We hire out weeding crews to organic vegetable growers, and we build and repair our own field equipment.
We need a solar-powered platform on which the crew lies face down and weeds by hand while it creeps along.

1. Twelve machines a year, mid-priced: cost matters, but less than days lost in the season.
2. Eight prone places, 600 kg of people in all, over a working width of 6 m.
3. Each place shifts sideways by at least 100 mm. Every worker's face height adjusts by at least 120 mm, set by one person with the crew aboard.
4. The wheels run in paths 300 mm wide and 1.80 m apart. Fixed parts clear the soil by 180 mm.
5. 24 V electrics and 1,500 W of drive. It reaches 1 km/h on soft soil and 5° slopes, and holds laden on 10°.
6. It keeps its line without hands. Growers leave an open furrow, about 60 mm deep, midway between the paths.
7. Eight hours at 300 m/h on level soil without sun.
8. It stays upright with four people on one side only.
9. Anyone aboard, or beside a driven wheel, can stop it. Motors and controls are IP65.
10. Shade for the whole crew.
11. One person can make it ready to pass a 3.6 m gate. Height stays under 2.7 m.
12. A tractor tows it on farm tracks at up to 10 km/h: 40 mm eye, 350 to 450 mm above the ground, with a seven-pole 12 V socket for lamps.
13. Empty mass 900 kg.
14. Our mechanics must be able to change a tyre without dismantling the drive.

The maker is a farm-machinery builder with cutting, forming, welding, machining and painting. Its suppliers do castings, plastics, textiles, electronics and standard drive parts.

---

**Eight bodies over two wheel paths**

Eight people at 75 kg make the 600 kg. A pad is 380 wide. In a single row, the outer workers would lie 425 apart and their elbows would clash. So I use two cross beams, 760 apart, and stagger the beds. From the middle, they lie at 375, 1,700, 2,385 and 2,810 on each side, the first and third on the rear beam. Square U-bolts clamp each bed, so it slides until it meets a stop or its neighbour. With the others as drawn, the outer bed has the least travel, 125 mm. The price is uneven spacing: no bed can stand between 460 and 1,660 from the middle, around each wheel.

Eight separate height adjusters would be slow to set and heavy. I hang both beams on two cranked arms, pivoted just below and ahead of the chassis's rear beam, with a hand-cranked screw jack on each. They turn through ±2.3°. A rear-row face lies at least 1.7 m ahead of the pivot, so it moves 2 × 1,705 × sin 2.3° = 137 mm. The front row moves more, and all beds tilt a little.

The laden frame weighs about 8.4 kN, 1.4 m ahead of the pivot, and the jacks pull at 0.54 m: 8.4 × 1.4 / 0.54 / 2 = 10.9 kN each. With four people on one side, that jack pulls about 15 kN and the other one pushes slightly. Hence a push-pull jack rated 2,000 kg both ways. Its Tr22x4 screw locks itself, and a 180 mm crank needs about 115 N with the crew balanced.

**Folding past the roof**

Six metres must pass a 3.6 m gate, so the outer beds ride on two folding booms. A hinge 900 from the middle would give a 2.1 m boom, which would rise through the roof. I put the hinge at 1,300, outside the roof's edge at 1,150. The raised tip then stands about 2.2 m high, and the folded width is 2.92 m over the bed hooks.

Three workers with their beds slid outward, plus the boom, load its root with 3.0 kN m. If one 50.8 x 101.6 x 2 beam took all of it, the stress would be about 195 MPa, against 355 for S355. Lowered, the boom butts against the middle beams below its hinge pins, so no latch carries the crew. Empty, it weighs about 60 kg at 0.9 m, or 0.53 kN m. The rope has a lever of 0.18 m, so it pulls 2.9 kN. A 500 kg winch with 4:1 gearing needs about 84 N at its crank, before losses. A ball lock pin holds the boom upright.

**Four wheels or three points**

A rocking front axle keeps four wheels on rough ground, but it leaves the chassis on three points. With four people on one side, I estimate a factor of only 1.4 against tipping. Pinned, it is (1,046 × 0.885) / (300 × (1.922 − 0.885)) = 3.0. So the axle rocks ±8° on the way to the field, and two 16 mm index plungers pin it while people are aboard. A switch on each must keep the drives off until both are home; its bracket and its wiring into the safety relay have to be worked out. They find their holes only with the axle level, so the tractor must roll the machine until they drop in, before it is unhitched.

About 5.9 kN of the laden weight rests on the front. The wheels stand 0.72 m ahead of the first rock bush, so the pin carries 4.2 kN m. Cold-drawn tube, 76.2 x 12.7, has a modulus of 34.9 cm³: 120 MPa. Pinned, a step of roughly 100 mm can put the whole 5.9 kN on one wheel. The left side of the axle frame has no diagonal and carries that by its corners. I therefore use thicker walls there, and pads across the rocker and its posts.

**Creeping, steering and being towed**

Laden weight is 16.1 kN. On a 5° slope with a rolling resistance of 0.1, the push is 3.0 kN, or 581 N m at each 385 mm rear wheel. One motor with a differential would need an axle across the frame, just behind the middle workers' feet. Two 750 W gearmotors, hung 448 above the wheel axis, leave that space free. Planetary 100:1 and a 13:50 chain give 385:1, and 2.39 × 385 × 0.82 gives about 750 N m at 1.1 km/h. The 50-tooth sprocket's case is the lowest fixed part, at 206 mm. Each 5 N m spring brake gives over 1,900 N m at the wheel, against 540 on 10°.

At 10 km/h in tow, those motors would turn at 26,500 rpm. So each large sprocket runs free on a keyed carrier and drives it by two index plungers, which are drawn for towing. They must be let in again before unhitching, or the brakes hold nothing. The outer fork leg unbolts, and the wheel comes off its hub with shaft and chain in place.

In front, a 3 kN actuator steers both wheels through a track rod. On free hubs, both tyres need about 5.9 kN × 0.25 × 0.133 m = 196 N m. The actuator gives 315 N m at full lock. A hinged arm runs in the furrow; a Hall sensor reads its swivel, and the control board steers to match. One worker has a pendant for speed and direction.

**Power and wiring**

Nine 150 W modules make the roof, 2.3 by 4.75 m. At 300 m/h on level soil, 1.6 kN × 0.083 m/s is 133 W. With losses and controls I allow 265 W, or 2.1 kWh in eight hours. Four 6 V, 200 Ah lead batteries give 2.9 kWh at 60% discharge. Lithium would be much lighter, but lead suits the price. The tray comes down on a pallet fork once four bolts are out.

Ten stop buttons in series feed a safety relay, which opens the contactor and applies both brakes. Leads run along the arms and beams, with slack at each hinge. The towing lead is wound round the drawbar.

**How it goes together**

At twelve a year no tooling pays, so the structure is sawn S355 tube and laser-cut plate, welded. Hubs, bush sleeves, kingpins and hinge pins are turned. Sheet boxes and roof ribs are folded S235. Wheels, bearings, jacks, winches and drives are bought.

The chassis is welded first and its bushes pressed in. The lift frame, rear drives and booms follow, then batteries, cabinet and beds. The front axle slides in from ahead on its pin. The roof and end sheets come late, then the drawbar and guide arm, and the wiring last.

**Against the brief**

- Eight places, 6 m: met, 6.07 m over the boom ends, with the gap around each wheel. There the inner worker must reach 610 mm from the bed's middle to weed up to the path, which is to be tested. 600 kg: met on even ground; over steps missed and still to be tested, for the reasons below.
- Sideways shift: met, 125 mm at the worst bed. Face height: met, 137 mm, by one person who cranks the two jacks by turns.
- Wheel paths: met, track 1.77 m, tyres at most 200 wide, which leaves 35 mm on the inner side for steering error. Clearance: 206 mm before the tyres squash, so 180 is to be tested laden.
- 24 V, 1,500 W, speed, slope and holding: met by calculation; soft soil to be tested.
- Keeping its line: to be tested. Eight hours without sun: met on paper, to be tested.
- Four on one side: met with the axle pinned, by a factor of 3.0; with it free, only about 1.4.
- Stopping: met, with a button at each bed and each rear wheel. IP65: met by rating for motors and controls, but the main switch's seal in the cabinet wall is to be tested; the battery box is vented.
- Shade: missed. The roof covers the two middle workers; the six on the booms lie outside it, and the side curtains stay gathered. Each boom needs a cloth awning that one person can stow; its weight and wind load have to be worked out.
- Gate and height: met, 2.92 m and 2.44 m; one person winches up each boom and pins it.
- Towing: eye and lamps met, with the eye at about 375 mm. The machine has no brake in tow, and with the actuator unpinned its front wheels castor, so 10 km/h is to be tested. How heavy a tractor must be to hold it downhill has to be worked out first.
- Tyre change: met.
- Mass: missed. My tally is about 1,046 kg against the 900 kg budget. Lithium in place of 112 kg of lead would save about 80 kg: will the buyer pay for that, and accept roughly 965 kg before awnings?
- Price: not costed. Days lost in the season: not shown. Parts and hours must be priced, and the life of wearing parts and the time to change them estimated.

The weakest spots are the left upper strut of the axle frame and the post behind it, close to yield when one front wheel carries everything. That wheel then bears 600 kg, and the rear one on the other side 823 kg, half the laden mass. With most of the crew on its side, that rear wheel can take nearly all the rear weight, 16.1 − 5.9 = 10.2 kN or 1,040 kg. Fatigue there needs a test on rough ground. Wheels for 550 kg in front and 750 kg behind would fall short by 50 and 290 kg, so I buy the same sizes with more plies and stronger rims, rated 750 and 1,200 kg at 10 km/h. The strut and post need thicker tube, worked out for a safe margin below yield.

Not yet in the model that follows:

- Holding up release: strut and post, plunger switches, awnings.
- Waiting for the buyer: batteries and mass.

design.py (build123d, millimetres) builds the pieces and their assembly, and ends with product, the parts list, where each made piece names the folder of its shop programs. Part 1 of 5:

FILE: design.py
"""Solar weeding platform: eight prone beds on a lifting, folding frame under a roof of nine modules.

x runs across, y to the rear, z up; the origin is on the soil under the middle of the front axle.
"""
import math
from collections import defaultdict
from typing import NamedTuple

from build123d import *


UP, DOWN, RIGHT, LEFT, REAR, FRONT = (Vector(v) for v in ((0, 0, 1), (0, 0, -1), (1, 0, 0), (-1, 0, 0), (0, 1, 0), (0, -1, 0)))
SIDES = {"left": -1, "right": 1}
ON_BASE = (Align.CENTER, Align.CENTER, Align.MIN)


def sin(angle):
    return math.sin(math.radians(angle))


def cos(angle):
    return math.cos(math.radians(angle))


# Sheet and plate
T_CASE, T_COVER, T_RIB, T_CAP, T_LIGHT, T_LUG, T_EAR, T_PLATE, T_STOP = 1.21, 1.52, 2.28, 3.04, 4.76, 6.35, 7.94, 9.53, 12.7
T_CLOTH, T_FILM, T_BOARD = 0.45, 0.5, 9

# Tubes: (width, height, wall) or (diameter, wall)
MAIN = (101.6, 101.6, 2.5)
HEAVY = (101.6, 101.6, 3)
BEAM = (50.8, 101.6, 2.5)
BOOM = (*BEAM[:2], 2)
AXLE = (88.9, 88.9, 4)
ARM = (50.8, 127, 3)
RIDGE = (50.8, 76.2, 2)
UPRIGHT = (63.5, 50.8, 3.5)
WINCH_TUBE = (63.5, 50.8, 2)
POST = (50.8, 50.8, 2)
HEAVY_POST = (50.8, 50.8, 3)
TOW = (63.5, 63.5, 3)
LEG = (50.8, 50.8, 1.5)
STRUT = (38.1, 50.8, 3.5)
TENT = (38.1, 38.1, 1.2)
BRACE = (31.75, 31.75, 2)
SOCKET = (31.75, 31.75, 3)
RAIL = (25.4, 25.4, 1.2)
LATH = (19.05, 19.05, 1.2)
GUIDE = (31.75, 31.75, 1.5)
DIAGONAL, ROUND_TUBE = (38.1, 2), (25.4, 2)
SPACER, SPACER_HOLE = (19.05, 3), 19.5  # clamped by an M12 bolt, so that a part turns freely on it
CRUSH_TUBE, CRUSH_HOLE = (12.7, 2), 13  # welded into a thin tube where an M8 bolt passes
ANGLE_LEG, ANGLE_WALL = 38.1, 2

PRESS, RUN, SLIP = 0.06, 0.08, 0.03  # on the diameter: interference of bearing cups, play of pins in bushes, play of bearing cones
BUSH_OVER = 0.04  # a bush comes so much over its H7 seat, and is pressed in on a mandrel that sizes its bore
RIVET_HOLE, RIVET_HEAD = 7, 1  # M5 blind rivet nuts
LOCK_BORE, LOCK_TIP = 10.8, 9.6  # 10 mm ball lock pins, 12 over the balls
CIRCLIPS = {30: (28.6, 1.6, 1.5, 38), 65: (62, 2.65, 2.5, 75)}  # DIN 471: the groove's diameter and width, the ring's thickness and outside

# Wheels
HALF_TRACK, WHEELBASE = 885, 3500
FRONT_R, FRONT_WIDTH = 340, 160
REAR_R, REAR_WIDTH = 385, 200
RIM_R, RIM_FLANGE, RIM_WALL, DISC_T = 190, 20, 2.5, 4
FRONT_RIM, REAR_RIM = 114, 140  # between the flanges: 4.5 x 15 for tyres 6.40-15, 5.5 x 15 for 7.50-15
BOLT_CIRCLE, WHEEL_BOLTS, PILOT = 140, 5, 94  # five-hole implement hub, 140 x 94
HUB_FACE = HALF_TRACK - 13

# Chassis
DECK_Z, DECK_Y, DECK_HALF = 1087, 2960, 900
DECK_TOP, DECK_UNDER = DECK_Z + MAIN[1] / 2, DECK_Z - MAIN[1] / 2
DECK_FRONT, DECK_BACK, REAR_FRONT = DECK_Y - MAIN[0] / 2, DECK_Y + MAIN[0] / 2, WHEELBASE - MAIN[0] / 2
RAIL_X, BRACE_X, APEX_X = 480, 380, 37
HEAD_Y, HEAD_HALF = 792, 520  # the cross beam behind the front sheet
HEAD_FRONT, HEAD_BACK = HEAD_Y - BEAM[0] / 2, HEAD_Y + BEAM[0] / 2
RIDGE_TOP = 2245
RIDGE_UNDER = RIDGE_TOP - RIDGE[1]
APEX_Z = RIDGE_UNDER - T_LIGHT
BRACE_Y, RAKE_Y, TAIL_Y = DECK_Y + 110, 4100, 4750  # where braces, raked legs and rear tent struts meet the ridge

# Rocking axle
AXLE_Z, AXLE_HALF, KINGPIN_X = 565, 730, 765
AXLE_TOP, AXLE_UNDER, AXLE_FACE = AXLE_Z + AXLE[1] / 2, AXLE_Z - AXLE[1] / 2, AXLE[0] / 2
UPRIGHT_X, UPRIGHT_TOP, UPRIGHT_HOLES = 478, 1132, (900, 965, 1030)
ROCK, ROCK_Z = 8, DECK_Z - HEAVY[1]
ROCKER_FRONT, ROCKER_HALF = 640, 510
ROCKER_BACK = ROCKER_FRONT + HEAVY[0]
STRUT_PAD_HIGH, STRUT_PAD_Y, STRUT_PAD_Z = 160, ROCKER_FRONT - T_PLATE, ROCK_Z - 31
ROCK_TUBE, ROCK_HOLE = (76.2, 12.7), 76.4  # the pin is cold-drawn tube, without a shoulder
ROCK_BUSH = (76.5, 88.9, 50, 98, 6)  # bore, outside, length, flange and its thickness
ROCK_SLEEVE, ROCK_SPAN, KEEPER_PITCH = 60, 350, 45
ROCK_SLEEVE_Y = ROCKER_BACK + T_PLATE + ROCK_BUSH[4]
ROCK_PIN_END = ROCK_SLEEVE_Y + ROCK_SPAN + ROCK_SLEEVE + ROCK_BUSH[4] + 0.4
ROCK_LOCK_X, ROCK_LOCK, ROCK_LOCK_THREAD, ROCK_LOCK_BORE = 440, (16, 20), 24, 17  # two index plungers: the pin's diameter and stroke

# Steering
STEER, STEER_OUTER, RAM_ARM, STOP_RADIUS, STOP_ANGLE = 40, 31.6, 150, 66.5, 72  # full lock of the inner and of the outer wheel
TRACK_ARM, ARM_KNEE, ACKERMANN = 300, 225, 15  # the arms are cranked inward, so that all four wheels turn about one point
TRACK_EYE = Vector(sin(ACKERMANN), cos(ACKERMANN)) * TRACK_ARM
TRAIL = 40  # the wheels run behind their kingpins, and follow the tractor in tow
BUSH, KINGPIN_BUSH, KINGPIN_SLEEVE_D = (30, 38, 20, 46, 4), (40, 46, 32, 52, 3), 57
EAR_TIP = 8  # past the kingpin's axis
SLEEVE_Z, KINGPIN_SLEEVE, KINGPIN_COLLAR, SPIGOT, SPIGOT_LONG = 500, 180, 18, 25, 25
KNUCKLE_BAR = (50.8, 50.8, 0)
KNUCKLE_TOP = SLEEVE_Z - KINGPIN_BUSH[4] - KINGPIN_COLLAR
BOSS_Z, BOSS_D, BOSS_HIGH, BOSS_PIN = SLEEVE_Z + KINGPIN_SLEEVE + KINGPIN_BUSH[4] + 0.3, 50, 42, 12
STEER_ARM_Z = 711
ROD_END_BALL, ROD_END_WIDE, ROD_END_LONG, ROD_END_FREE = 22.2, 16, 54, 33
WASHERS = {5: (5.3, 15, 1.2), 8: (8.4, 23, 4), 10: (10.5, 20, 2), 12: (13, 24, 2.5), 20: (21, 37, 3)}  # DIN 9021 for M5, DIN 6340 for M8, else ISO 7089: bore, outside, thickness
TRACK_ROD_Z = STEER_ARM_Z + T_PLATE + WASHERS[12][2] + ROD_END_WIDE / 2
RAM_MID, RAM_STROKE, CLEVIS, CLEVIS_HALF = 500, 200, 30, 13
STUB_ROOT = KINGPIN_X + KNUCKLE_BAR[0] / 2 - HUB_FACE
HUB_BACK, INNER_CUP, OUTER_CUP, HUB_NOSE = -68, -41, -2, 34  # from the wheel's seat
CAP_SCREW_Z = HUB_NOSE - 6
INNER_BEARING, OUTER_BEARING = (30, 62, 17.25, 16, 14), (25, 52, 16.25, 15, 13)  # 30206 and 30205: bore, outside, width, cone, cup

# Drawbar, guide arm and row pointer
HEEL_X, HEEL_Y, HEEL_TOP, HEEL_WIDE, HEEL_LONG, HEEL_DEEP = 453, -105, 640, 126, 110, 85
HEEL_PIVOT, HEEL_LOCK, DRAWBAR_SWING, STOP_BAR = (-29, -60), (22, -60), 115, 22
HEEL_BEND, HEEL_RIB = 8, 38  # the heel's inside radius, and the depth of its ribs
PLUG_HOLDER = 28  # from the drawbar's side to the parked plug's axis
HEEL_GAP, GUIDE_GAP, GUIDE_SWING = HEEL_WIDE + 1, GUIDE[0] + 1, 151  # lowered, the guide arm's tip runs in a furrow and its hoops ride on the soil
GUIDE_LEAN, GUIDE_LONG, GUIDE_PIVOT, GUIDE_LOCK, HOOP_ENDS, HOOP_HALF, HOOP_ROD, HOOP_BEND = 19, 1110, 25, 130, (810, 1025), 88, 9.525, 15
# The guide arm swivels on a spindle behind the beam, between two rubber buffers; a sensor reads its angle, and the wheels are steered to match
SWIVEL, SWIVEL_Y, TABLE_Z, SPINDLE_LONG = 8, AXLE_FACE + 25, AXLE_TOP + 3, 54
BUFFER, BUFFER_AT = (20, 30), (-8, 24)  # diameter and length; y, and height over the beam
BUFFER_TAB_X = GUIDE_GAP / 2 + T_LUG + BUFFER[1] - 1  # each is squeezed by 1 at rest
SENSOR, SENSOR_SCREWS, SENSOR_Z = (54, 32, 14), 42, TABLE_Z - SPINDLE_LONG - 22
POINTER_X, POINTER_BEND = 548, 60

# Rear forks and drive
FORK_GAP = REAR_WIDTH / 2 + 15
FORK_LEG = FORK_GAP + T_PLATE + BEAM[0] / 2
REAR_HALF, FORK_BOLTS = HALF_TRACK + FORK_GAP - T_PLATE, (138, 66)  # the outer legs are bolted on, so that a wheel comes off sideways
FORK_INSIDE = HALF_TRACK - FORK_LEG - BEAM[0] / 2
SHAFT_D = 44.45  # bright bar for UCF209-28 units; a 45 mm shaft is too long for the lathe
SHAFT_FROM, SHAFT_TO, SHAFT_BORE = 594, 1066, 44.5
UNIT_SIDE, UNIT_BOLTS, UNIT_FLANGE, GRUB_AT, INSERT = 137, 105, 18, 44.2, (3, 52.2)
KEY, KEY_DEPTH = (14, 9, 100), 5.5  # DIN 6885 A
KEY_TOP = SHAFT_D / 2 - KEY_DEPTH + KEY[1]
REAR_HUB_LONG, REAR_HUB_R, HUB_SCREW, HUB_SPACER = 112, 35, 40, (53.975, 4.5)
REAR_HUB_BACK, REAR_HUB_NOSE = (HALF_TRACK - HUB_FACE + side * REAR_HUB_LONG / 2 for side in (-1, 1))
# The wheel's sprocket runs free on a keyed carrier, and drives it by two index plungers; from the chain's middle
SPROCKET_THICK, SPROCKET_LONG, SPROCKET_BORE = 11.1, 30, 65
CARRIER, CARRIER_FLANGE, CARRIER_R, CARRIER_SCREW, PLUNGER_R, PLUNGER_PIN = (-65, 44), (-23.7, -5.7), 72, -42, 53, 12
CARRIER_GROOVE = SPROCKET_LONG - SPROCKET_THICK / 2 + 0.15
CHAIN_X, CHAIN_PITCH, CHAIN_ROLLER, CHAIN_LINKS, CHAIN_CENTRES, TEETH = 660, 19.05, 12.07, 80, 448, (13, 50)  # 12B-1
MOTOR_X, MOTOR_Z, MOTOR_BOLTS, MOTOR_PILOT, TENSION = 630, REAR_R + CHAIN_CENTRES, 80, 52, 10
CASE_R, CASE_LEAN, CASE_RUN, CASE_LAP, CASE_BOLTS = 175, 11.4, 625, 372, [(-70, 350), (70, 350)]
CASE_SCREWS = [(0, 200), (0, 290)]

# Lift frame and booms
BED_BEAM_Z, BED_BEAM_Y = 366, (1540, 2300)
BED_Z = BED_BEAM_Z + BEAM[1] / 2
BETWEEN_Y = sum(BED_BEAM_Y) / 2
LIFT, LIFT_X, PIVOT_Y, PIVOT_Z, KNEE_Z = 2.3, 830, 3380, 960, 720
KNEE_Y = BED_BEAM_Y[1] + BEAM[0] / 2 - ARM[1] / 2
SLEEVE_D, PIVOT_SLEEVE, HINGE_SLEEVE = 50, 66, 40
PIVOT_GAP = PIVOT_SLEEVE / 2 + BUSH[4] + 1
JACK_Y, JACK_TUBE, JACK_TOP, JACK_BOSS, JACK_LEAD, JACK_CRANK, TRUNNION = 2840, 62, 460, 50, 4, 180, 8
JACK_DROP = DECK_Z - PIVOT_Z
THRUST_BEARING = (20, 40, 14)  # 51204, under the collar of each jack's screw
CATCH_SPACER, CATCH_LONG, CATCH_SLOT = (28.575, 4), 26.5, 30.5
HINGE_X, HINGE_RISE, BOOM_TIP, FOLD = 1300, 40, 3030, 90
HINGE_Z = BED_Z + HINGE_RISE
PINS, FLAG_REACH = {"Pivot pin": (2 * (PIVOT_GAP + T_LUG), 45), "Hinge pin": (BEAM[0] + 2 * T_LUG, 200)}, 45  # grip, and the angle of the flag
KNUCKLE_TAIL, LOCK_HOLE, PARK_HOLE = 120, (25, 52), (-105, -12)
RUNG_X, HORN_EYE, HORN_RIM = (1420, 2780), (1450, 590), 20
WINCH_X, WINCH_Y, WINCH_Z, WINCH_TILT = 750, 1660, 790, 15  # cranked from the free bay ahead of the middle beds, inboard of all that folds
WINCH_BOLTS, WINCH_DRUM, WINCH_CRANK, WINCH_CORE, WINCH_RATIO, ROPE = (124, 66), 63, (42.2, 113.7), 45, 4, 6

# Beds, measured from the top of the beam under the hips
BEDS = {"middle": (375, 1), "inner": (1700, 0), "second": (2385, 1), "outer": (2810, 0)}  # from the middle
BED_STOP_X, BED_STOP = 665, 30  # blocks that keep the middle workers' feet away from the rear drives
BED_WIDE, BED_RAIL_X, BED_FROM, BED_TO, U_BOLT_X, U_BOLT_SPAN = 380, 120, -440, 830, 172, 62
BED_RAIL_Z = T_LUG + RAIL[1] / 2
BOARD_Z = T_LUG + RAIL[1]
KEEL_X, KEEL_TOP, KEEL_FROM, KEEL_TO, KEEL_DEEP = BED_RAIL_X - (RAIL[0] + T_CAP) / 2, BOARD_Z - 3, -130, 560, 92
BOARD_SCREWS = [(x, y) for x in (-BED_RAIL_X, BED_RAIL_X) for y in (-130, 400)]
BODY_PAD, BODY_PAD_Y = (BED_WIDE, 690, 58, 24, 230), -235  # width, length, height at the hips and knees, level length
END_PAD, END_PAD_Y = (250, 195, 48, 48, 100), (BED_FROM, BED_TO - 195)
PAD_EDGE, SKID = 12, 280
HEAD_ROD, HEAD_BEND, HEAD_FOAM, HEAD_TRAVEL, HEAD_KNOB_Y, HEAD_RISE, HEAD_REACH = 22.225, 56, 6, 75, -340, 75, -750
SCREENS = [(1130, 0), (2120, 0), (2120, 1)]
SCREEN_HIGH, SCREEN_LONG, SCREEN_BEND, SCREEN_FOOT, FILM_DROP = 475, 740, 64, 44, 400
FILM_SLEEVE = ROUND_TUBE[0] / 2 + 0.05
STOP_BOX, STOP_SCREWS, STOP_PLUG, STOP_ROW = 68, 88, 42, 18
STOP_Y, STOP_Z, REAR_STOP_X = -405, -5, 880  # a stop button faces forward between each worker's arms, and one is at each rear wheel
PENDANT_WIDE, PENDANT_SCREWS, PENDANT_AT = 130, 110, (-230, -610)  # beside the driver's face
DRIVER = "right inner"  # this bed has a clear view of the front wheel and the row pointer

# Roof
ROOF_Y, ROOF_TOP, ROOF_HALF = 500, 2425, 1150
MODULE, MODULE_GAP, MODULE_SEAM = (760, 1550, 35), 25, 5
BAY = MODULE[1] + MODULE_GAP
ROOF_END = ROOF_Y + 3 * BAY + MODULE_GAP
SEAT_Z, SEAT_HALF = ROOF_TOP - MODULE[2], ROOF_HALF - ANGLE_LEG
RIB_Y = [ROOF_Y + MODULE_GAP / 2 + k * BAY for k in range(4)]
RIB_FLANGE, CLEAT_BOLTS = 70, [(-65, 50), (65, 50)]
CLAMP_X = [-1080, -(MODULE[0] + MODULE_SEAM) / 2, (MODULE[0] + MODULE_SEAM) / 2, 1080]
JUNCTION, JUNCTION_Y, JUNCTION_Z = (110, 90, 20), -680, ROOF_TOP - 26  # the modules' junction boxes
LEAD_Y, LEAD_EXIT, GROMMET = [y + BAY / 2 + JUNCTION_Y for y in RIB_Y[:3]], 2850, 25
STAY_X, STAY_Z, STAY_ON_ARM = 473, 2330, 630
LAMP, LAMP_AT, LAMP_SCREWS = (95, 70, 25), (ROOF_HALF - 52, ROOF_TOP - 90), 60  # behind the plates at the roof's rear corners

# Tent
TENT_TOP, TENT_SLOPE, TENT_FROM = (45, 2238), 33, 660
PANEL_LONG, PANEL_WIDE, PANEL_HEM, PANELS = 1510, 762, 45, 3
TENT_LONG = PANELS * PANEL_LONG
PURLINS, PANEL_SCREWS = (12, PANEL_WIDE - 30), (250, PANEL_LONG - 250)
BATTEN = (19.05, 3, 0)
RAFTER_Y = (715, 2170, 3680, 5120)
ARM_TOP, ARM_LONG, ARM_BOLTS, ARM_SCREWS = (40, 2160), 1790, (50, 190), (450, 1000)
FRONT_SPLAY, REAR_SPLAY, FRONT_ARM_Y = 28, 23, 600
STRUT_ON_ARM, TAB_BEHIND = STAY_ON_ARM - 34, {"Front": T_LUG, "Rear": T_LUG + LATH[1]}  # each arm is braced lengthwise
SHEET_Y = FRONT_ARM_Y - TENT[1]
WINDOW_TOP, WINDOW_FOOT, SKIRT_FOOT, SKIRT_X, SEAM = 930, 600, 215, (-425, 760), 15
BAND_Z, BAND, EYELET_X, EYELET_Z, EYELET_HOLE = 1003, (2 * UPRIGHT_X - 80, 22), (-150, 50, 250), WINDOW_TOP - 26, 14
WRAP_FROM, CORD_AT = 700, 1030
# Gathered curtains: along the arm, inner edge, outer edge, fullness, depth and drift of the pleats
FULL_CURTAIN = [(0, -17, 98, 36, .1, 0), (120, -21, 103, 48, .18, .2), (280, -33, 107, 62, .26, .6), (510, -75, 114, 85, .34, 1.3), (770, -165, 108, 104, .36, 2.4),
                (CORD_AT, -122, 98, 72, .22, 2.9), (1290, -100, 88, 82, .34, 3.1), (1520, -79, 74, 72, .3, 3.3), (1690, -58, 62, 58, .2, 3.4), (1810, -40, 52, 44, .13, 3.5)]
SLIM_CURTAIN = [(0, -12, 80, 32, .1, 0), (270, -38, 138, 50, .3, .6), (540, -78, 160, 60, .38, 1.2), (790, -108, 98, 56, .34, 1.6),
                (CORD_AT, -112, 60, 46, .22, 1.9), (1290, -84, 44, 48, .3, 2.2), (1550, -56, 38, 42, .22, 2.4), (1810, -32, 34, 34, .1, 2.6)]
# Slack cloth slung under the hem: along it, its two edges, sag, depth and drift of the pleats
SWAG = [(0, 0, 100, 50, .1, 0), (250, 0, 110, 105, .14, .4), (500, 0, 115, 138, .15, .9), (755, 0, 115, 148, .15, 1.5),
        (1010, 0, 115, 138, .15, 2.1), (1260, 0, 110, 105, .14, 2.6), (PANEL_LONG, 0, 100, 50, .1, 3)]

# Deck
CRATE, CRATE_X, STAND_HIGH, CRATE_BOLTS = (300, 400, 235), -740, 92, [(0, -130), (0, 130)]
TRAY_PLAY = 8  # round the tray, for the frame's tolerance and its welds
TRAY_Z, TRAY_TOP, TRAY_DEEP, TRAY_HALF = 950, 1165, 268, RAIL_X - BEAM[0] / 2 - TRAY_PLAY
TRAY_Y, COVER_TOP, COVER_DEEP, COVER_HALF = DECK_BACK + TRAY_PLAY + TRAY_DEEP / 2, 1265, TRAY_DEEP + 32, RAIL_X + 15
TRAY_BOLTS, TRAY_HOLE, TRAY_GLAND = (850, 170), 14, (406, 1112)  # four upright bolts in wide holes; the tray comes down on a pallet fork to change the batteries
HATCH, HATCH_Z = (820, 100), -58  # one in each side of the cover gives access to the posts and their fuse
HATCH_SCREWS = [(x, HATCH_Z) for x in (-395, 0, 395)]
BATTERY, BATTERY_PITCH, BATTERY_POST = (180, 260, 248), 180.1, 90
TAPE = (30, 4)  # foam tape round the batteries, squeezed by a third, takes up their scatter
BATTERY_TOP, TRAY_END, BAR_BOLT_X = TRAY_Z + T_COVER + BATTERY[2], 2 * BATTERY_PITCH + 2.8, 385
CABINET, CABINET_X, CABINET_WALL, CABINET_FEET, FOOT = (420, 180, 300), -50, 1.2, (400, 206), 3
TRACKER, TRACKER_X, TRACKER_FEET, TRACKER_PLUGS = (190, 90, 215), 275, 116, [(-30, 150), (-74, 150), (-52, 150)]
CHARGER, CHARGER_X, CHARGER_FEET = (105, 180, 60), -355, 206
POST_FUSE = 52  # from the plus post to the fuse's stud
PLUG = 28  # how far a keyed round plug stands out of its socket
# Inside the cabinet, on the mounting plate: centre, size, distance between the two screws
PANEL_PLATE, PANEL_STUDS, PANEL_RISE = (390, 228), (366, 204), 172
GEAR = {"Motor controller": ([(-112, 52), (112, 52)], (104, 84, 45), 118), "Contactor": ([(0, 62)], (44, 60, 60), 58),
        "Fuse holder": ([(118, -40)], (84, 30, 32), 98), "Safety relay": ([(118, -84)], (84, 24, 90), 98), "Minus bar": ([(0, 14)], (66, 22, 24), 78)}
BOARD, BOARD_AT, BOARD_HOLES, STANDOFF = (160, 100, 1.6), (-70, -57), [(x, y) for x in (-75, 0, 75) for y in (-45, 45)], 10
BOARD_PLUGS = {"supply": (-58, 43, REAR), "ground": (-63, 43, REAR), "left controller": (-22, 43, REAR), "right controller": (22, 43, REAR),
               "safety relay": (73, -26, RIGHT), "actuator": (73, 10, RIGHT), "pendant": (36, -43, FRONT), "row sensor": (-14, -43, FRONT)}  # where each lead meets the board, and the way it leaves
GLANDS = {"minus": 20, "left motor": 25, "left brake": 20, "row sensor": 20, "pendant": 20, "actuator": 20, "stop loop": 20, "charge": 25, "right brake": 20, "right motor": 25, "plus": 20}  # threads
GLAND_X, GLAND_Z = {name: -185 + 37 * k for k, name in enumerate(GLANDS)}, 30


def grid(wide, high):
    return [(x * wide / 2, y * high / 2) for x in (-1, 1) for y in (-1, 1)]


class Member(NamedTuple):
    """A length of stock from a to b. Its ends lie on faces with the given normals, or are square; its height points toward up."""
    section: tuple
    a: tuple
    b: tuple
    face_a: Vector = None
    face_b: Vector = None
    up: Vector = UP

    @property
    def length(self):
        return (Vector(self.b) - Vector(self.a)).length

    @property
    def way(self):
        return (Vector(self.b) - Vector(self.a)).normalized()

    @property
    def plane(self):
        return Plane(self.a, x_dir=self.way, z_dir=self.up - self.way * self.up.dot(self.way))

    @property
    def place(self):
        return self.plane.location

    def on(self, side):
        """The same member on the left (-1) or right (1)."""
        flip = lambda v: None if v is None else Vector(side * Vector(v).X, Vector(v).Y, Vector(v).Z)
        return Member(self.section, *map(flip, self[1:]))


def across(section, half, y, z):
    return Member(section, (-half, y, z), (half, y, z))


def lengthwise(section, x, y0, y1, z):
    return Member(section, (x, y0, z), (x, y1, z))


def standing(section, x, y, z0, z1):
    return Member(section, (x, y, z0), (x, y, z1), up=FRONT)


def on_arm(splay, along, out=0):
    """x and z of a point on the right tent arm."""
    return ARM_TOP[0] + along * sin(splay) + out * cos(splay), ARM_TOP[1] - along * cos(splay) + out * sin(splay)


def on_slope(down, under, y):
    """A point under the right side cloth."""
    return Vector(TENT_TOP[0] + down * sin(TENT_SLOPE) - under * cos(TENT_SLOPE), y, TENT_TOP[1] - down * cos(TENT_SLOPE) - under * sin(TENT_SLOPE))


# Members; of a pair, the right one
REAR_BEAM = across(MAIN, REAR_HALF, WHEELBASE, DECK_Z)
DECK_BEAM = across(HEAVY, DECK_HALF, DECK_Y, DECK_Z)
HEAD_BEAM = across(BEAM, HEAD_HALF, HEAD_Y, DECK_Z)
DECK_RAIL = lengthwise(BEAM, RAIL_X, DECK_BACK, REAR_FRONT, DECK_Z)
BACKBONE = lengthwise(MAIN, 0, HEAD_BACK, DECK_FRONT, DECK_Z)
ROCK_PIN = lengthwise(ROCK_TUBE, 0, ROCKER_FRONT - T_PLATE - 8, ROCK_PIN_END, ROCK_Z)
RIDGE_BEAM = lengthwise(RIDGE, 0, ROOF_Y - 8, ROOF_END + 8, RIDGE_TOP - RIDGE[1] / 2)
FRAME_LEG = Member(POST, (RAIL_X, 0, DECK_TOP), (APEX_X, 0, APEX_Z), UP, UP)
RAKED_LEG = Member(LEG, (RAIL_X, WHEELBASE, DECK_TOP), (APEX_X + 6, RAKE_Y, APEX_Z), UP, UP)
RIDGE_BRACE = Member(LEG, (BRACE_X, WHEELBASE, DECK_TOP), (APEX_X + 6, BRACE_Y, APEX_Z), UP, UP)
LONG_BRACE = Member(LEG, (BRACE_X, DECK_FRONT, DECK_Z), (APEX_X + 6, HEAD_BACK + T_LIGHT, APEX_Z - 65), REAR, REAR, REAR)
FORK = standing(BEAM, HALF_TRACK - FORK_LEG, WHEELBASE, REAR_R + 85, DECK_UNDER)
OUTER_FORK = standing(BEAM, HALF_TRACK + FORK_LEG, WHEELBASE, FORK.a[2], DECK_TOP - T_CAP)
NOSE_POST = standing(GUIDE, 0, ROOF_Y + 20, RIDGE_UNDER - 210, RIDGE_UNDER)
RAFTER_UNDER = LATH[1] + RAIL[1] / 2
RAFTER = Member(RAIL, on_slope((RIDGE[0] / 2 - on_slope(0, RAFTER_UNDER, 0).X) / sin(TENT_SLOPE), RAFTER_UNDER, 0), on_slope(PURLINS[1] + 10, RAFTER_UNDER, 0), RIGHT)
AXLE_BEAM = across(AXLE, AXLE_HALF, 0, AXLE_Z)
ROCKER = across(HEAVY, ROCKER_HALF, ROCKER_FRONT + HEAVY[0] / 2, ROCK_Z)
AXLE_UPRIGHT = standing(UPRIGHT, UPRIGHT_X, 0, AXLE_TOP, UPRIGHT_TOP)
ROCKER_POST = standing(HEAVY_POST, UPRIGHT_X, ROCKER_FRONT + HEAVY_POST[1] / 2, 355, ROCK_Z - HEAVY[1] / 2)
UPPER_STRUT = Member(STRUT, (UPRIGHT_X, UPRIGHT[1] / 2, 1095), (UPRIGHT_X, STRUT_PAD_Y, 1004), REAR, REAR)
LOWER_STRUT = Member(STRUT, (UPRIGHT_X, AXLE_FACE, 555), (UPRIGHT_X, ROCKER_FRONT, 390), REAR, REAR)
SIDE_DIAGONAL = Member(BRACE, (UPRIGHT_X, UPRIGHT[1] / 2, 708), (UPRIGHT_X, STRUT_PAD_Y, 953), REAR, REAR)
CROSS_DIAGONAL = Member(DIAGONAL, (UPRIGHT_X - UPRIGHT[0] / 2, 0, 675), (-415, ROCKER_FRONT, 995), RIGHT, REAR)
RAM_BRACKET = standing(RIDGE, RAM_MID - KINGPIN_X, 0, AXLE_TOP, STEER_ARM_Z)
TRACK_ROD = across((19.05, 0), KINGPIN_X - TRACK_EYE.X - ROD_END_FREE, TRACK_EYE.Y, TRACK_ROD_Z)
KNUCKLE_DROP = Vector(0, TRAIL, FRONT_R - KNUCKLE_TOP)
KNUCKLE_LEG = Member(KNUCKLE_BAR, (0, 0, 0), KNUCKLE_DROP + KNUCKLE_DROP.normalized() * 28, UP, None, RIGHT)
DRAWBAR = Member(TOW, (HEEL_X + 7, HEEL_Y, HEEL_TOP), (-25, 385, 2160), UP)
DRAWBAR = DRAWBAR._replace(up=RIGHT.cross(DRAWBAR.way))  # square to its hinge, so that the eye lies level in the hitch
GUIDE_FOOT = Vector(0, 13, AXLE_TOP + 58)
GUIDE_ARM = Member(GUIDE, GUIDE_FOOT, GUIDE_FOOT + Vector(0, sin(GUIDE_LEAN), cos(GUIDE_LEAN)) * GUIDE_LONG)
POINTER_SOCKET = standing(SOCKET, POINTER_X, -AXLE_FACE - SOCKET[1] / 2, AXLE_Z - 35, AXLE_Z + 35)
KNEE, PIVOT = Vector(LIFT_X, KNEE_Y, KNEE_Z), Vector(LIFT_X, PIVOT_Y, PIVOT_Z)
ARM_WAY = (PIVOT - KNEE).normalized()
LIFT_ARM = Member(ARM, KNEE, PIVOT + ARM_WAY * 48, ARM_WAY + UP)
LIFT_DROP = Member(ARM, (LIFT_X, KNEE_Y, BED_Z), KNEE, None, ARM_WAY + UP, FRONT)
MIDDLE_BEAM = across(BEAM, HINGE_X - T_LUG, 0, BED_BEAM_Z)
BOOM_BEAM = Member(BOOM, (HINGE_X + T_LUG, 0, BED_BEAM_Z), (BOOM_TIP, 0, BED_BEAM_Z))
LIFT_TIE = lengthwise(BEAM, LIFT_X, BED_BEAM_Y[0] + BEAM[0] / 2, BED_BEAM_Y[1] - BEAM[0] / 2, BED_BEAM_Z)
BOOM_RUNG = lengthwise(POST, 0, LIFT_TIE.a[1], LIFT_TIE.b[1], BED_BEAM_Z)
WINCH_POST = Member(WINCH_TUBE, (LIFT_X, WINCH_Y, BED_Z), (WINCH_X, WINCH_Y, WINCH_Z), UP, Vector(sin(WINCH_TILT), 0, cos(WINCH_TILT)), RIGHT)
PENDANT_ARM = lengthwise(RAIL, -BED_RAIL_X - RAIL[0], PENDANT_AT[1] - 25, BED_FROM + 110, BED_RAIL_Z)
STAY_TOP = Vector(STAY_X, ROOF_END - LATH[1] / 2, STAY_Z)
STAY_FOOT = Vector(on_arm(REAR_SPLAY, STAY_ON_ARM)[0], STAY_TOP.Y, on_arm(REAR_SPLAY, STAY_ON_ARM)[1])
ROOF_STAY = Member(LATH, STAY_TOP, STAY_FOOT, up=FRONT)
FRONT_TAB, REAR_TAB = on_arm(FRONT_SPLAY, STRUT_ON_ARM), on_arm(REAR_SPLAY, STRUT_ON_ARM)
LEG_AT_TAB = RAIL_X + (FRONT_TAB[1] - DECK_TOP) * FRAME_LEG.way.X / FRAME_LEG.way.Z
TENT_STRUTS = {"Front": Member(RAIL, (FRONT_TAB[0], FRONT_ARM_Y + TAB_BEHIND["Front"], FRONT_TAB[1]), (LEG_AT_TAB, HEAD_FRONT, FRONT_TAB[1]), REAR, REAR, REAR),
               "Rear": Member(RAIL, (REAR_TAB[0], ROOF_END - TAB_BEHIND["Rear"], REAR_TAB[1]), (RIDGE[0] / 2, TAIL_Y, RIDGE_UNDER - 30), REAR, REAR, REAR)}

# Centre lines of bent pieces
HEADREST_SIDE = [(-250, 0), (-540, 0), (-628, HEAD_RISE), (HEAD_REACH, HEAD_RISE)]
HEADREST_PATH = [(BED_RAIL_X, y, z) for y, z in HEADREST_SIDE] + [(-BED_RAIL_X, y, z) for y, z in HEADREST_SIDE[::-1]]
SCREEN_PATH = [(0, 0, 0), (0, 0, SCREEN_HIGH), (0, -SCREEN_LONG, SCREEN_HIGH)]
POINTER_PATH = [(0, 0, 340), (0, 0, 740), (-65, 0, 800)]
HOOP_PATH = [(HOOP_ENDS[0], 8, 0), (HOOP_ENDS[0], 36, 0), (HOOP_ENDS[0] + 85, HOOP_HALF, 0), (HOOP_ENDS[1], HOOP_HALF, 0), (HOOP_ENDS[1], 8, 0)]


# ---------------------------------------------------------------- Features that many pieces share

def outline(corners):
    """A face from corners (x, y) or (x, y, radius)."""
    with BuildSketch(mode=Mode.PRIVATE) as face:
        points = [c[:2] for c in corners]
        clockwise = sum(a[0] * b[1] - a[1] * b[0] for a, b in zip(points, points[1:] + points[:1])) < 0
        Polygon(*(points[::-1] if clockwise else points), align=None)
        for x, y, radius in (c for c in corners if len(c) == 3):
            fillet(face.vertices().sort_by_distance((x, y, 0))[0], radius)
    return face.sketch


def oblong(wide, high, radius=3):
    return [(x * wide / 2, y * high / 2, radius) for x, y in ((-1, -1), (1, -1), (1, 1), (-1, 1))]


def symmetric(half):
    return [*half, *((-c[0], *c[1:]) for c in half[::-1])]


def bored(points, diameter):
    return [(x, y, diameter) for x, y in points]


def plate(thick, corners, holes=(), windows=()):
    """A flat piece on z = 0, with holes (x, y, diameter) and windows (x, y, width, height, corner radius)."""
    with BuildPart() as piece:
        with BuildSketch():
            add(outline(corners) if isinstance(corners, list) else corners)
            for x, y, diameter in holes:
                with Locations((x, y)):
                    Circle(diameter / 2, mode=Mode.SUBTRACT)
            for x, y, wide, high, radius in windows:
                with Locations((x, y)):
                    RectangleRounded(wide, high, radius, mode=Mode.SUBTRACT)
        extrude(amount=thick)
    return piece.part


def stock(section, start, end, holes=(), cuts=()):
    """Tube or bar along x, with holes (mouth, direction, diameter, depth) and slanted cuts (planes that face the metal)."""
    *size, wall = section
    with BuildPart() as piece:
        with BuildSketch(Plane.YZ.offset(start)):
            if len(size) == 1:
                Circle(size[0] / 2)
                if wall:
                    Circle(size[0] / 2 - wall, mode=Mode.SUBTRACT)
            elif wall:
                RectangleRounded(*size, 2 * wall)
                RectangleRounded(size[0] - 2 * wall, size[1] - 2 * wall, wall, mode=Mode.SUBTRACT)
            else:
                Rectangle(*size)
        extrude(amount=end - start)
        for cut in cuts:
            split(bisect_by=cut)
        for mouth, way, diameter, depth in holes:
            with Locations(Plane(mouth, z_dir=way)):
                Cylinder(diameter / 2, depth, align=ON_BASE, mode=Mode.SUBTRACT)
    return piece.part


def sawn(member, holes=()):
    """A member along x from its end a, mitred to the faces that it meets."""
    plane, cuts, ends = member.plane, [], [0, member.length]
    for k, (face, inward) in enumerate(((member.face_a, 1), (member.face_b, -1))):
        if face is not None:
            normal = Vector(face.dot(plane.x_dir), face.dot(plane.y_dir), face.dot(plane.z_dir))
            cuts.append(Plane((ends[k], 0, 0), z_dir=normal * math.copysign(1, normal.X * inward)))
            ends[k] -= inward * 150
    return stock(member.section, *ends, holes, cuts)


def from_top(section, x, diameter, through=True):
    return (x, 0, section[-2] / 2), DOWN, diameter, section[-2] if through else 2 * section[-1]


def from_side(section, x, diameter):
    return (x, section[0] / 2, 0), FRONT, diameter, section[0]


def rivet_hole(section, x):
    return (x, section[0] / 2, 0), FRONT, RIVET_HOLE, 2 * section[2]


def folded(thick, radius, line):
    """The section of a folded sheet, from the corners of its middle line and the inside radius."""
    points = [Vector(p) for p in line]
    ways = [(b - a).normalized() for a, b in zip(points, points[1:])]
    faces = {1: [], -1: []}
    for point, before, after in zip(points, ways[:1] + ways, ways + ways[-1:]):
        mitre = UP.cross(before + after) / (1 + before.dot(after))
        turn = before.cross(after).Z
        for side, corners in faces.items():
            corner = point + mitre * side * thick / 2
            corners.append((corner.X, corner.Y) + ((radius + thick * (turn * side < 0),) if abs(turn) > 1e-6 else ()))
    return outline(faces[1] + faces[-1][::-1])


def turned(outside, inside=None):
    """A round piece about z, from its outer and inner profile (radius, z), both with z rising."""
    with BuildPart() as piece:
        with BuildSketch(Plane.XZ):
            add(outline([*outside, *(inside or [(0, outside[0][1]), (0, outside[-1][1])])[::-1]]))
        revolve(axis=Axis.Z)
    return piece.part


def barrel(diameter, start, end, edge=1):
    return [(diameter / 2 - edge, start), (diameter / 2, start + edge), (diameter / 2, end - edge), (diameter / 2 - edge, end)]


def bore(diameter, start, end, lead=0.8):
    return [(diameter / 2 + lead, start), (diameter / 2, start + lead), (diameter / 2, end - lead), (diameter / 2 + lead, end)]


def bent(path, radius, diameter, wall=0):
    with BuildPart() as piece:
        with BuildLine() as line:
            FilletPolyline(*path, radius=radius)
        with BuildSketch(Plane(path[0], z_dir=Vector(path[1]) - Vector(path[0]))):
            Circle(diameter / 2)
            if wall:
                Circle(diameter / 2 - wall, mode=Mode.SUBTRACT)
        sweep(path=line.wire())
    return piece.part


def curve(points):
    return Edge.make_spline(points, parameters=list(range(len(points))))


def cloth_face(points, first, last):
    """The other face of a cloth that lies on points, leaving the first and reaching the last in the given directions."""
    ways = [first, *((b - a).normalized() for a, b in zip(points, points[2:])), last]
    return [p + RIGHT.cross(way) * T_CLOTH for p, way in zip(points, ways)]


def pleats(x, y0, y1, full, deep, drift):
    """Points across a gathered cloth: half an oval with folds in it."""
    turns = [180 * k / 32 for k in range(33)]
    return [Vector(x, (y0 + y1) / 2 - (y1 - y0) / 2 * cos(a), full * sin(a) * (1 - deep * sin(a) ** 2 * (1 + sin(9 * a + math.degrees(drift))) / 2)) for a in turns]


def gathered(rows):
    sections = []
    for row in rows:
        inner = pleats(*row)
        outer = cloth_face(inner, UP, DOWN)
        sections.append(Face(Wire([curve(inner), Edge.make_line(inner[-1], outer[-1]), curve(outer[::-1]), Edge.make_line(outer[0], inner[0])])))
    with BuildPart() as piece:
        loft(sections)
    return piece.part


def billows():
    """Rows of points across a side cloth between its flat hems: it fills between the rafters, and creases run down it at a slant."""
    rows = []
    for along in (k / 16 for k in range(17)):
        swell = sin(180 * along)
        rows.append([Vector(along * PANEL_LONG, PANEL_HEM + down * (PANEL_WIDE - 2 * PANEL_HEM), sin(180 * down) ** 2 * (12 + swell * (26 * down + 9 * sin(1260 * along - 420 * down))))
                     for down in (k / 12 for k in range(13))])
    return rows


# ---------------------------------------------------------------- Chassis

def make_rear_beam():
    return sawn(REAR_BEAM, [rivet_hole(MAIN, REAR_HALF + side * REAR_STOP_X + k * STOP_SCREWS / 2) for side in (-1, 1) for k in (-1, 1)])


def make_deck_beam():
    return sawn(DECK_BEAM)


def make_head_beam():
    return sawn(HEAD_BEAM)


def make_deck_rail():
    return sawn(DECK_RAIL)


def make_backbone():
    return sawn(BACKBONE)


def make_main_cap():
    return plate(T_CAP, oblong(MAIN[0] - 1, MAIN[1] - 1, 5), [(0, -40, 5)])  # with a vent


def make_beam_cap():
    return plate(T_CAP, oblong(BEAM[0] - 1, BEAM[1] - 1, 5), [(0, -40, 5)])


def make_rock_housing():
    """One of two cheeks that tie both sleeves to the backbone's webs."""
    end, head, under = ROCK_SPAN + ROCK_SLEEVE, HEAD_BACK - ROCK_SLEEVE_Y, DECK_UNDER - ROCK_Z
    return plate(T_LIGHT, [(4, -25, 4), (ROCK_SLEEVE - 4, -25, 8), (ROCK_SLEEVE + 50, under + 8, 40), (ROCK_SPAN - 50, under + 8, 40), (ROCK_SPAN + 4, -25, 8), (end - 4, -25, 4),
                           (end - 4, under, 20), (end + 40, under + 50, 6), (head, under + 50), (head, under), (4, under)])


def make_rock_lock_lug():
    return plate(T_STOP, symmetric([(26, -28, 20), (38, DECK_UNDER - ROCK_Z, 20), (38, DECK_Z - ROCK_Z + 15, 6)]), [(0, 0, ROCK_LOCK_THREAD)])  # tapped M24 x 2


ROCK_SLEEVE_PROFILE = barrel(MAIN[0] - 0.1, 0, ROCK_SLEEVE), bore(ROCK_BUSH[1], 0, ROCK_SLEEVE)


def make_rock_sleeve():
    return turned(*ROCK_SLEEVE_PROFILE)


def make_ridge():
    exit_hole = (LEAD_EXIT - RIDGE_BEAM.a[1], 0, -RIDGE[1] / 2), UP, GROMMET, 2 * RIDGE[2]
    return sawn(RIDGE_BEAM, [from_top(RIDGE, y - RIDGE_BEAM.a[1], GROMMET, through=False) for y in LEAD_Y] + [exit_hole])


def make_ridge_cap():
    return plate(T_CAP, oblong(RIDGE[0] - 1, RIDGE[1] - 1, 4), [(0, -28, 5)])


def make_nose_post():
    return sawn(NOSE_POST)


def make_frame_leg():
    return sawn(FRAME_LEG)


def make_raked_leg():
    return sawn(RAKED_LEG)


def make_ridge_brace():
    return sawn(RIDGE_BRACE)


def make_long_brace():
    return sawn(LONG_BRACE)


def make_apex_pad():
    return plate(T_LIGHT, oblong(172, 96, 8))


def make_brace_gusset():
    return plate(T_LIGHT, symmetric([(112, -120, 6), (70, -12, 6)]))


def make_roof_cleat():
    """Straddles the ridge."""
    return plate(T_PLATE, symmetric([(RIDGE[0] / 2 + 0.4, 0), (RIDGE[0] / 2 + 0.4, -9), (38, -9), (38, 2), (88, 30, 8), (88, 74, 8)]), bored(CLEAT_BOLTS, 13.5))


def make_fork_leg():
    return sawn(FORK, [rivet_hole(BEAM, REAR_R + z - FORK.a[2]) for _, z in CASE_SCREWS])


def make_outer_fork_leg():
    return sawn(OUTER_FORK)


def make_fork_flange():
    return plate(T_PLATE, oblong(FORK_BOLTS[0] + 36, MAIN[1], 10), bored(grid(*FORK_BOLTS), 13.5), [(0, 0, 70, 70, 12)])


def make_bearing_plate():
    """Open below, so that the wheel comes in with its shaft; it takes a UCF209 unit."""
    return plate(T_PLATE, symmetric([(30, 30, 25), (30, -72, 4), (72, -72, 10), (72, 80, 20), (42, 175, 8)]), bored(grid(UNIT_BOLTS, UNIT_BOLTS), 15))


def pin_holes(pin):
    """For the pin, and tapped M6 for its flag."""
    return [(0, 0, BUSH[0] + 0.3), (FLAG_REACH * cos(PINS[pin][1]), FLAG_REACH * sin(PINS[pin][1]), 6)]


def make_pivot_lug():
    back, low, high = REAR_FRONT - PIVOT_Y, DECK_UNDER - PIVOT_Z, DECK_TOP - PIVOT_Z - 8
    return plate(T_LUG, [(-40, -40, 35), (45, -40, 35), (back + 70, low), (back, low), (back, high), (back - 25, high, 8), (-40, 25, 35)], pin_holes("Pivot pin"))


def make_trunnion_lug():
    """Its slot ends the lift's travel both ways, and catches the bed frame if a jack fails."""
    back, under, foot = DECK_FRONT - JACK_Y, DECK_UNDER - DECK_Z, -JACK_DROP - 54
    slot = 2 * (PIVOT_Y - JACK_Y) * sin(LIFT) + CATCH_SPACER[0] + 0.3
    return plate(T_LUG, [(-29, foot, 26), (29, foot, 26), (29, -85, 30), (back + 50, under - 9, 3), (back + 50, under), (back, under), (back, 44), (-29, 26, 20)],
                 [(0, 0, SPACER_HOLE)], [(0, -JACK_DROP, CATCH_SLOT, slot, CATCH_SLOT / 2 - 0.5)])


def make_crate_stand():
    half, long = MAIN[0] / 2 - 8, 200
    with BuildPart() as piece:
        extrude(Plane.YZ * folded(T_RIB, 3, [(-half, 0), (-half, STAND_HIGH - T_RIB / 2), (half, STAND_HIGH - T_RIB / 2), (half, 0)]), amount=long / 2, both=True)
        with BuildSketch(Plane.XZ), Locations((0, 42)):
            RectangleRounded(70, 40, 5)
        extrude(amount=MAIN[0], both=True, mode=Mode.SUBTRACT)
    return piece.part


def make_crate_shelf():
    return plate(T_RIB, oblong(CRATE[0] - 40, CRATE[1] - 50, 20), bored(CRATE_BOLTS, 9))


def make_battery_tray():
    half, high = (TRAY_DEEP - T_COVER) / 2, TRAY_TOP - TRAY_Z
    with BuildPart() as piece:
        extrude(Plane.YZ * folded(T_COVER, 2, [(-half, high), (-half, T_COVER / 2), (half, T_COVER / 2), (half, high)]), amount=TRAY_HALF, both=True)
        with BuildSketch(Plane.XZ):
            with Locations((0, 62)), GridLocations(60, 0, 12, 1):
                SlotOverall(60, 24, rotation=90)  # vents
        extrude(amount=TRAY_DEEP, both=True, mode=Mode.SUBTRACT)
        with Locations(grid(*TRAY_BOLTS)):
            Hole(TRAY_HOLE / 2)
        with BuildSketch(Plane.XZ), Locations((0, TRAY_GLAND[1] - TRAY_Z)), GridLocations(2 * TRAY_GLAND[0], 0, 2, 1):
            Circle(10.15)
        extrude(amount=-TRAY_DEEP, mode=Mode.SUBTRACT)
    return piece.part


def make_tray_end():
    """Its flange takes the bar that holds the batteries down."""
    high, half = BATTERY[2], TRAY_DEEP / 2 - T_COVER
    with BuildPart() as piece:
        extrude(Plane.XZ * folded(T_RIB, 3, [(T_RIB / 2, 2.5), (T_RIB / 2, high - T_RIB / 2), (36, high - T_RIB / 2)]), amount=half, both=True)
        with BuildSketch(Plane.YZ), Locations((0, high / 2)):
            RectangleRounded(170, 140, 15)
        extrude(amount=T_RIB, mode=Mode.SUBTRACT)
        with Locations((BAR_BOLT_X - TRAY_END, 0)):
            Hole(4.5)
    return piece.part


COVER_BOLTS = [(CABINET_X + x, y) for x, y in grid(*CABINET_FEET)] + [(x, side * feet / 2) for x, feet in ((TRACKER_X, TRACKER_FEET), (CHARGER_X, CHARGER_FEET)) for side in (-1, 1)]


def make_battery_cover():
    """Welded to the deck; the cabinet, tracker and charger stand on it."""
    half, skirt = (COVER_DEEP - T_COVER) / 2, DECK_TOP - COVER_TOP
    with BuildPart() as piece:
        extrude(Plane.YZ * folded(T_COVER, 2, [(-half, skirt), (-half, -T_COVER / 2), (half, -T_COVER / 2), (half, skirt)]), amount=COVER_HALF, both=True)
        with Locations(COVER_BOLTS):
            Hole(1.9)
        with BuildSketch(Plane.XZ):
            with Locations((0, HATCH_Z)), GridLocations(HATCH_SCREWS[-1][0], 0, 2, 1):
                RectangleRounded(HATCH_SCREWS[-1][0] - 40, HATCH[1] - 20, 10)
            with Locations(HATCH_SCREWS):
                Circle(1.9)
        extrude(amount=COVER_DEEP, both=True, mode=Mode.SUBTRACT)
    return piece.part


def make_cover_end():
    return plate(T_COVER, symmetric([(COVER_DEEP / 2, 0), (COVER_DEEP / 2, COVER_TOP - DECK_TOP, 3.5)]))


def make_battery_hatch():
    """Its slots let the charging gas out."""
    return plate(T_CASE, oblong(*HATCH, 6), [(x, 0, 5.5) for x, _ in HATCH_SCREWS], [(side * x, 30, 80, 10, 4) for side in (-1, 1) for x in (80, 200, 320)])


def make_tray_hanger():
    """Its origin is the bolt's hole, under its foot."""
    web = RAIL_X - BEAM[0] / 2 - TRAY_BOLTS[0] / 2 - T_LIGHT / 2
    with BuildPart() as piece:
        extrude(Plane.XZ * folded(T_LIGHT, 6, [(-16, T_LIGHT / 2), (web, T_LIGHT / 2), (web, DECK_Z - TRAY_Z)]), amount=20, both=True)
        Hole(4.5)
    return piece.part


def make_tray_bearer():
    return plate(T_LUG, oblong(34, TRAY_DEEP - 8), [(0, side * TRAY_BOLTS[1] / 2, TRAY_HOLE) for side in (-1, 1)])


def make_battery_bar():
    return angle_bar(2 * BAR_BOLT_X + 30, (-BAR_BOLT_X, BAR_BOLT_X), ANGLE_LEG / 2)


GEAR_SCREWS = [(x + side * pitch / 2, y) for places, _, pitch in GEAR.values() for x, y in places for side in (-1, 1)]
BOARD_POSTS = [(BOARD_AT[0] + x, BOARD_AT[1] + y) for x, y in BOARD_HOLES]


def make_mounting_plate():
    """Aluminium, to spread the controllers' heat; tapped M4 and M3."""
    return plate(T_LIGHT, oblong(*PANEL_PLATE, 6), bored(grid(*PANEL_STUDS), 6.6) + bored(GEAR_SCREWS, 4) + bored(BOARD_POSTS, 3))


def make_control_board():
    """The bare board."""
    return plate(BOARD[2], [c[:2] for c in oblong(*BOARD[:2])], bored(BOARD_HOLES, 3.2))

# ---------------------------------------------------------------- Front axle

def make_axle_beam():
    return sawn(AXLE_BEAM)


def make_axle_cap():
    return plate(T_CAP, oblong(AXLE[0] - 1, AXLE[1] - 1, 2 * AXLE[2]), [(0, -33, 5)])


def make_upright():
    return sawn(AXLE_UPRIGHT, [from_top(UPRIGHT, z - AXLE_TOP, 13) for z in UPRIGHT_HOLES])


def make_upright_cap():
    return plate(T_CAP, oblong(UPRIGHT[0] - 1, UPRIGHT[1] - 1, 2 * UPRIGHT[2]))


def make_rocker():
    locks = [((ROCKER_HALF + side * ROCK_LOCK_X, HEAVY[0] / 2, 0), FRONT, ROCK_LOCK_BORE, 2 * HEAVY[2]) for side in (-1, 1)]
    return sawn(ROCKER, [from_side(HEAVY, ROCKER_HALF, ROCK_HOLE), *locks])


def make_rocker_doubler():
    return plate(T_PLATE, symmetric([(45, -HEAVY[1] / 2, 20), (90, -25, 10), (90, 25, 10), (45, HEAVY[1] / 2, 20)]), [(0, 0, ROCK_HOLE)])


def make_rock_lock_pad():
    return plate(T_PLATE, oblong(46, 60, 8), [(0, 0, ROCK_LOCK_BORE)])


def make_rocker_post():
    return sawn(ROCKER_POST)


def make_strut_pad():
    """Lies across the rocker and its post, and leads the upper strut's moment past the rocker's thin wall."""
    return plate(T_PLATE, oblong(HEAVY_POST[0], STRUT_PAD_HIGH))


def make_upper_strut():
    return sawn(UPPER_STRUT)


def make_lower_strut():
    return sawn(LOWER_STRUT)


def make_side_diagonal():
    return sawn(SIDE_DIAGONAL)


def make_cross_diagonal():
    return sawn(CROSS_DIAGONAL)


def make_rock_stop():
    """Closes the rocker's end; its nose meets the head beam at full rock."""
    top, half = (HEAVY[1] / 2 - (ROCKER_HALF + T_PLATE) * sin(ROCK)) / cos(ROCK), HEAVY[1] / 2 - 0.5
    return plate(T_PLATE, [(-2 * half, -half, 5), (0, -64, 20), (68, -44, 5), (68, top, 3), (0, top, 8), (0, half, 5), (-2 * half, half, 5)], [(-half, -38, 10)])


KINGPIN_JOURNAL, JOURNAL = (KINGPIN_BUSH[0] - RUN) / 2, (BUSH[0] - RUN) / 2
KEEPER_BOLTS = grid(KEEPER_PITCH, KEEPER_PITCH)


def make_rock_pin():
    return sawn(ROCK_PIN, [((ROCK_PIN.length, y, z), LEFT, 8, 22) for y, z in KEEPER_BOLTS])  # tapped M8


def make_keeper():
    return plate(T_PLATE, Circle(48), bored(KEEPER_BOLTS, 9.5))


def make_kingpin_ear():
    """A fork round the sleeve, open toward the tyre's shoulder."""
    return plate(T_LUG, [(-115, -35, 6), (EAR_TIP, -35, 3), (EAR_TIP, 35, 3), (-115, 35, 6)], [(0, 0, KINGPIN_SLEEVE_D + 0.2)])


def sleeve(long, diameter=SLEEVE_D, bush=BUSH):
    """Seats two flanged bushes, in an H7 bore."""
    return barrel(diameter - 0.1, 0, long, 0.5), bore(bush[1], 0, long)


def make_kingpin_sleeve():
    return turned(*sleeve(KINGPIN_SLEEVE, KINGPIN_SLEEVE_D, KINGPIN_BUSH))


KINGPIN_END = BOSS_Z + BOSS_HIGH - KNUCKLE_TOP
KINGPIN_NECK, KINGPIN_BEVEL, KINGPIN_FILLET = BOSS_Z - KNUCKLE_TOP, 10, 1.5  # the collar is bevelled for a butt weld
KINGPIN_PROFILE = [(11.4, -SPIGOT_LONG), (12.4, 1 - SPIGOT_LONG), (12.4, 0), (25 - KINGPIN_BEVEL, 0), (25, KINGPIN_BEVEL), (25, KINGPIN_COLLAR), (KINGPIN_JOURNAL, KINGPIN_COLLAR, KINGPIN_FILLET),
                   (KINGPIN_JOURNAL, KINGPIN_NECK - 1), (19, KINGPIN_NECK), (JOURNAL, KINGPIN_NECK), (JOURNAL, KINGPIN_END - 1), (14, KINGPIN_END)]


def make_kingpin():
    with BuildPart() as piece:
        add(turned(KINGPIN_PROFILE))
        with Locations(Plane((0, 0, BOSS_Z + BOSS_PIN - KNUCKLE_TOP), z_dir=RIGHT)):
            Hole(5)
    return piece.part


def make_knuckle_leg():
    return sawn(KNUCKLE_LEG, [((0, 0, 0), KNUCKLE_LEG.plane.to_local_coords(DOWN), SPIGOT, SPIGOT_LONG + 2), from_top(KNUCKLE_BAR, KNUCKLE_DROP.length, SPIGOT)])


CONE_BACK, STUB_THREAD = INNER_CUP - INNER_BEARING[2], (21.5, 45)
CONE_SEATS, CUP_SEATS = ([(size[k] + grow) / 2 for size in (INNER_BEARING, OUTER_BEARING)] for k, grow in ((0, -SLIP), (1, -PRESS)))
STUB_PROFILE = [(11.4, STUB_ROOT - 45), (12.4, STUB_ROOT - 44), (12.4, STUB_ROOT), (20, STUB_ROOT), (20, CONE_BACK - 1.5), (19.2, CONE_BACK), (CONE_SEATS[0], CONE_BACK), (CONE_SEATS[0], INNER_CUP),
                (CONE_SEATS[1], OUTER_CUP - 4), (CONE_SEATS[1], 12), (12, 12.5), (10, 12.5), (10, STUB_THREAD[1] - 1.5), (8.5, STUB_THREAD[1])]
STUB_RELIEF = (16.4, 16.5, STUB_THREAD[0])  # diameter, from, to


def make_stub_axle():
    with BuildPart() as piece:
        add(turned(STUB_PROFILE))
        with BuildSketch(Plane.XY.offset(STUB_RELIEF[1])):
            Circle(11)
            Circle(STUB_RELIEF[0] / 2, mode=Mode.SUBTRACT)
        extrude(amount=STUB_RELIEF[2] - STUB_RELIEF[1], mode=Mode.SUBTRACT)
    return piece.part


HUB_FLANGE = [(83, -14), (84, -13), (84, -1), (83, 0), (PILOT / 2 - 0.1, 0), (PILOT / 2 - 0.1, 7), (PILOT / 2 - 1.1, 8)]
FRONT_HUB_PROFILE = ([(37, HUB_BACK), (38, HUB_BACK + 1), (38, -14), *HUB_FLANGE, (32, 8), (32, HUB_NOSE - 1), (31, HUB_NOSE)],
                     [(31.8, HUB_BACK), (CUP_SEATS[0], HUB_BACK + 0.8), (CUP_SEATS[0], INNER_CUP), (23, INNER_CUP), (23, OUTER_CUP), (CUP_SEATS[1], OUTER_CUP), (CUP_SEATS[1], HUB_NOSE - 0.8), (26.8, HUB_NOSE)])


def make_front_hub():
    with BuildPart() as piece:
        add(turned(*FRONT_HUB_PROFILE))
        with PolarLocations(BOLT_CIRCLE / 2, WHEEL_BOLTS):
            Hole(7)  # tapped M14
        with Locations(Plane((0, 0, CAP_SCREW_Z), z_dir=RIGHT)):
            Cylinder(3, PILOT / 2, align=ON_BASE, mode=Mode.SUBTRACT)  # M6 set screw for the cap
    return piece.part


BOSS_PROFILE = barrel(BOSS_D, 0, BOSS_HIGH, 0.5), bore(BUSH[0], 0, BOSS_HIGH)


def make_steering_boss():
    with BuildPart() as piece:
        add(turned(*BOSS_PROFILE))
        with Locations(Plane((0, 0, BOSS_PIN), z_dir=RIGHT)):
            Hole(5)
    return piece.part


def make_steering_arm():
    """Straight past the actuator's eye, then cranked inward; the right one lies upside down."""
    way = (TRACK_EYE - Vector(0, ARM_KNEE)).normalized()
    mitre, tip = 18 * way.X / (1 + way.Y), [TRACK_EYE + way * 19 + way.cross(UP) * side * 18 for side in (1, -1)]
    root = symmetric([(-18, 105, 60), (-36, 25, 40), (-36, -36, 34)])
    return plate(T_PLATE, [*root, (18, ARM_KNEE - mitre, 20), *((p.X, p.Y, 16) for p in tip), (-18, ARM_KNEE + mitre, 56)], [(0, 0, BOSS_D + 0.2), (0, RAM_ARM, 12.3), (TRACK_EYE.X, TRACK_EYE.Y, 12.3)])


def make_steering_stop():
    """A fin welded to the sleeve and the upper ear; the arm meets its finger just past full lock."""
    root, high = KINGPIN_SLEEVE_D / 2, STEER_ARM_Z - AXLE_TOP - T_LUG
    return plate(T_STOP, [(root, 0), (STOP_RADIUS + 25, 0), (STOP_RADIUS + 18, high + 12, 6), (STOP_RADIUS, high + 12, 2), (STOP_RADIUS, high - 6, 3), (root + 6, 62, 5), (root, 62)])


def make_track_rod():
    return sawn(TRACK_ROD, [((0, 0, 0), RIGHT, 12, 28), ((TRACK_ROD.length, 0, 0), LEFT, 12, 28)])  # tapped M12


def make_ram_bracket():
    return sawn(RAM_BRACKET)


def make_ram_tab():
    return plate(T_PLATE, symmetric([(RIDGE[0] / 2, -RIDGE[1] / 2, 4), (RIDGE[0] / 2, RIDGE[1] / 2), (21, RAM_ARM + 19, 18)]), [(0, RAM_ARM, 12.3)])


def make_drawbar():
    return sawn(DRAWBAR)


def make_drawbar_heel():
    half = (HEEL_WIDE - T_LUG) / 2
    with BuildPart() as piece:
        extrude(Plane.XZ * folded(T_LUG, HEEL_BEND, [(-half, -HEEL_DEEP), (-half, -T_LUG / 2), (half, -T_LUG / 2), (half, -HEEL_DEEP)]), amount=HEEL_LONG / 2, both=True)
        with BuildSketch(Plane.YZ):
            with Locations(HEEL_PIVOT):
                Circle(SPACER_HOLE / 2)
            with Locations(HEEL_LOCK):
                Circle(LOCK_BORE / 2)
        extrude(amount=HEEL_WIDE, both=True, mode=Mode.SUBTRACT)
        Hole(4)  # vent
    return piece.part
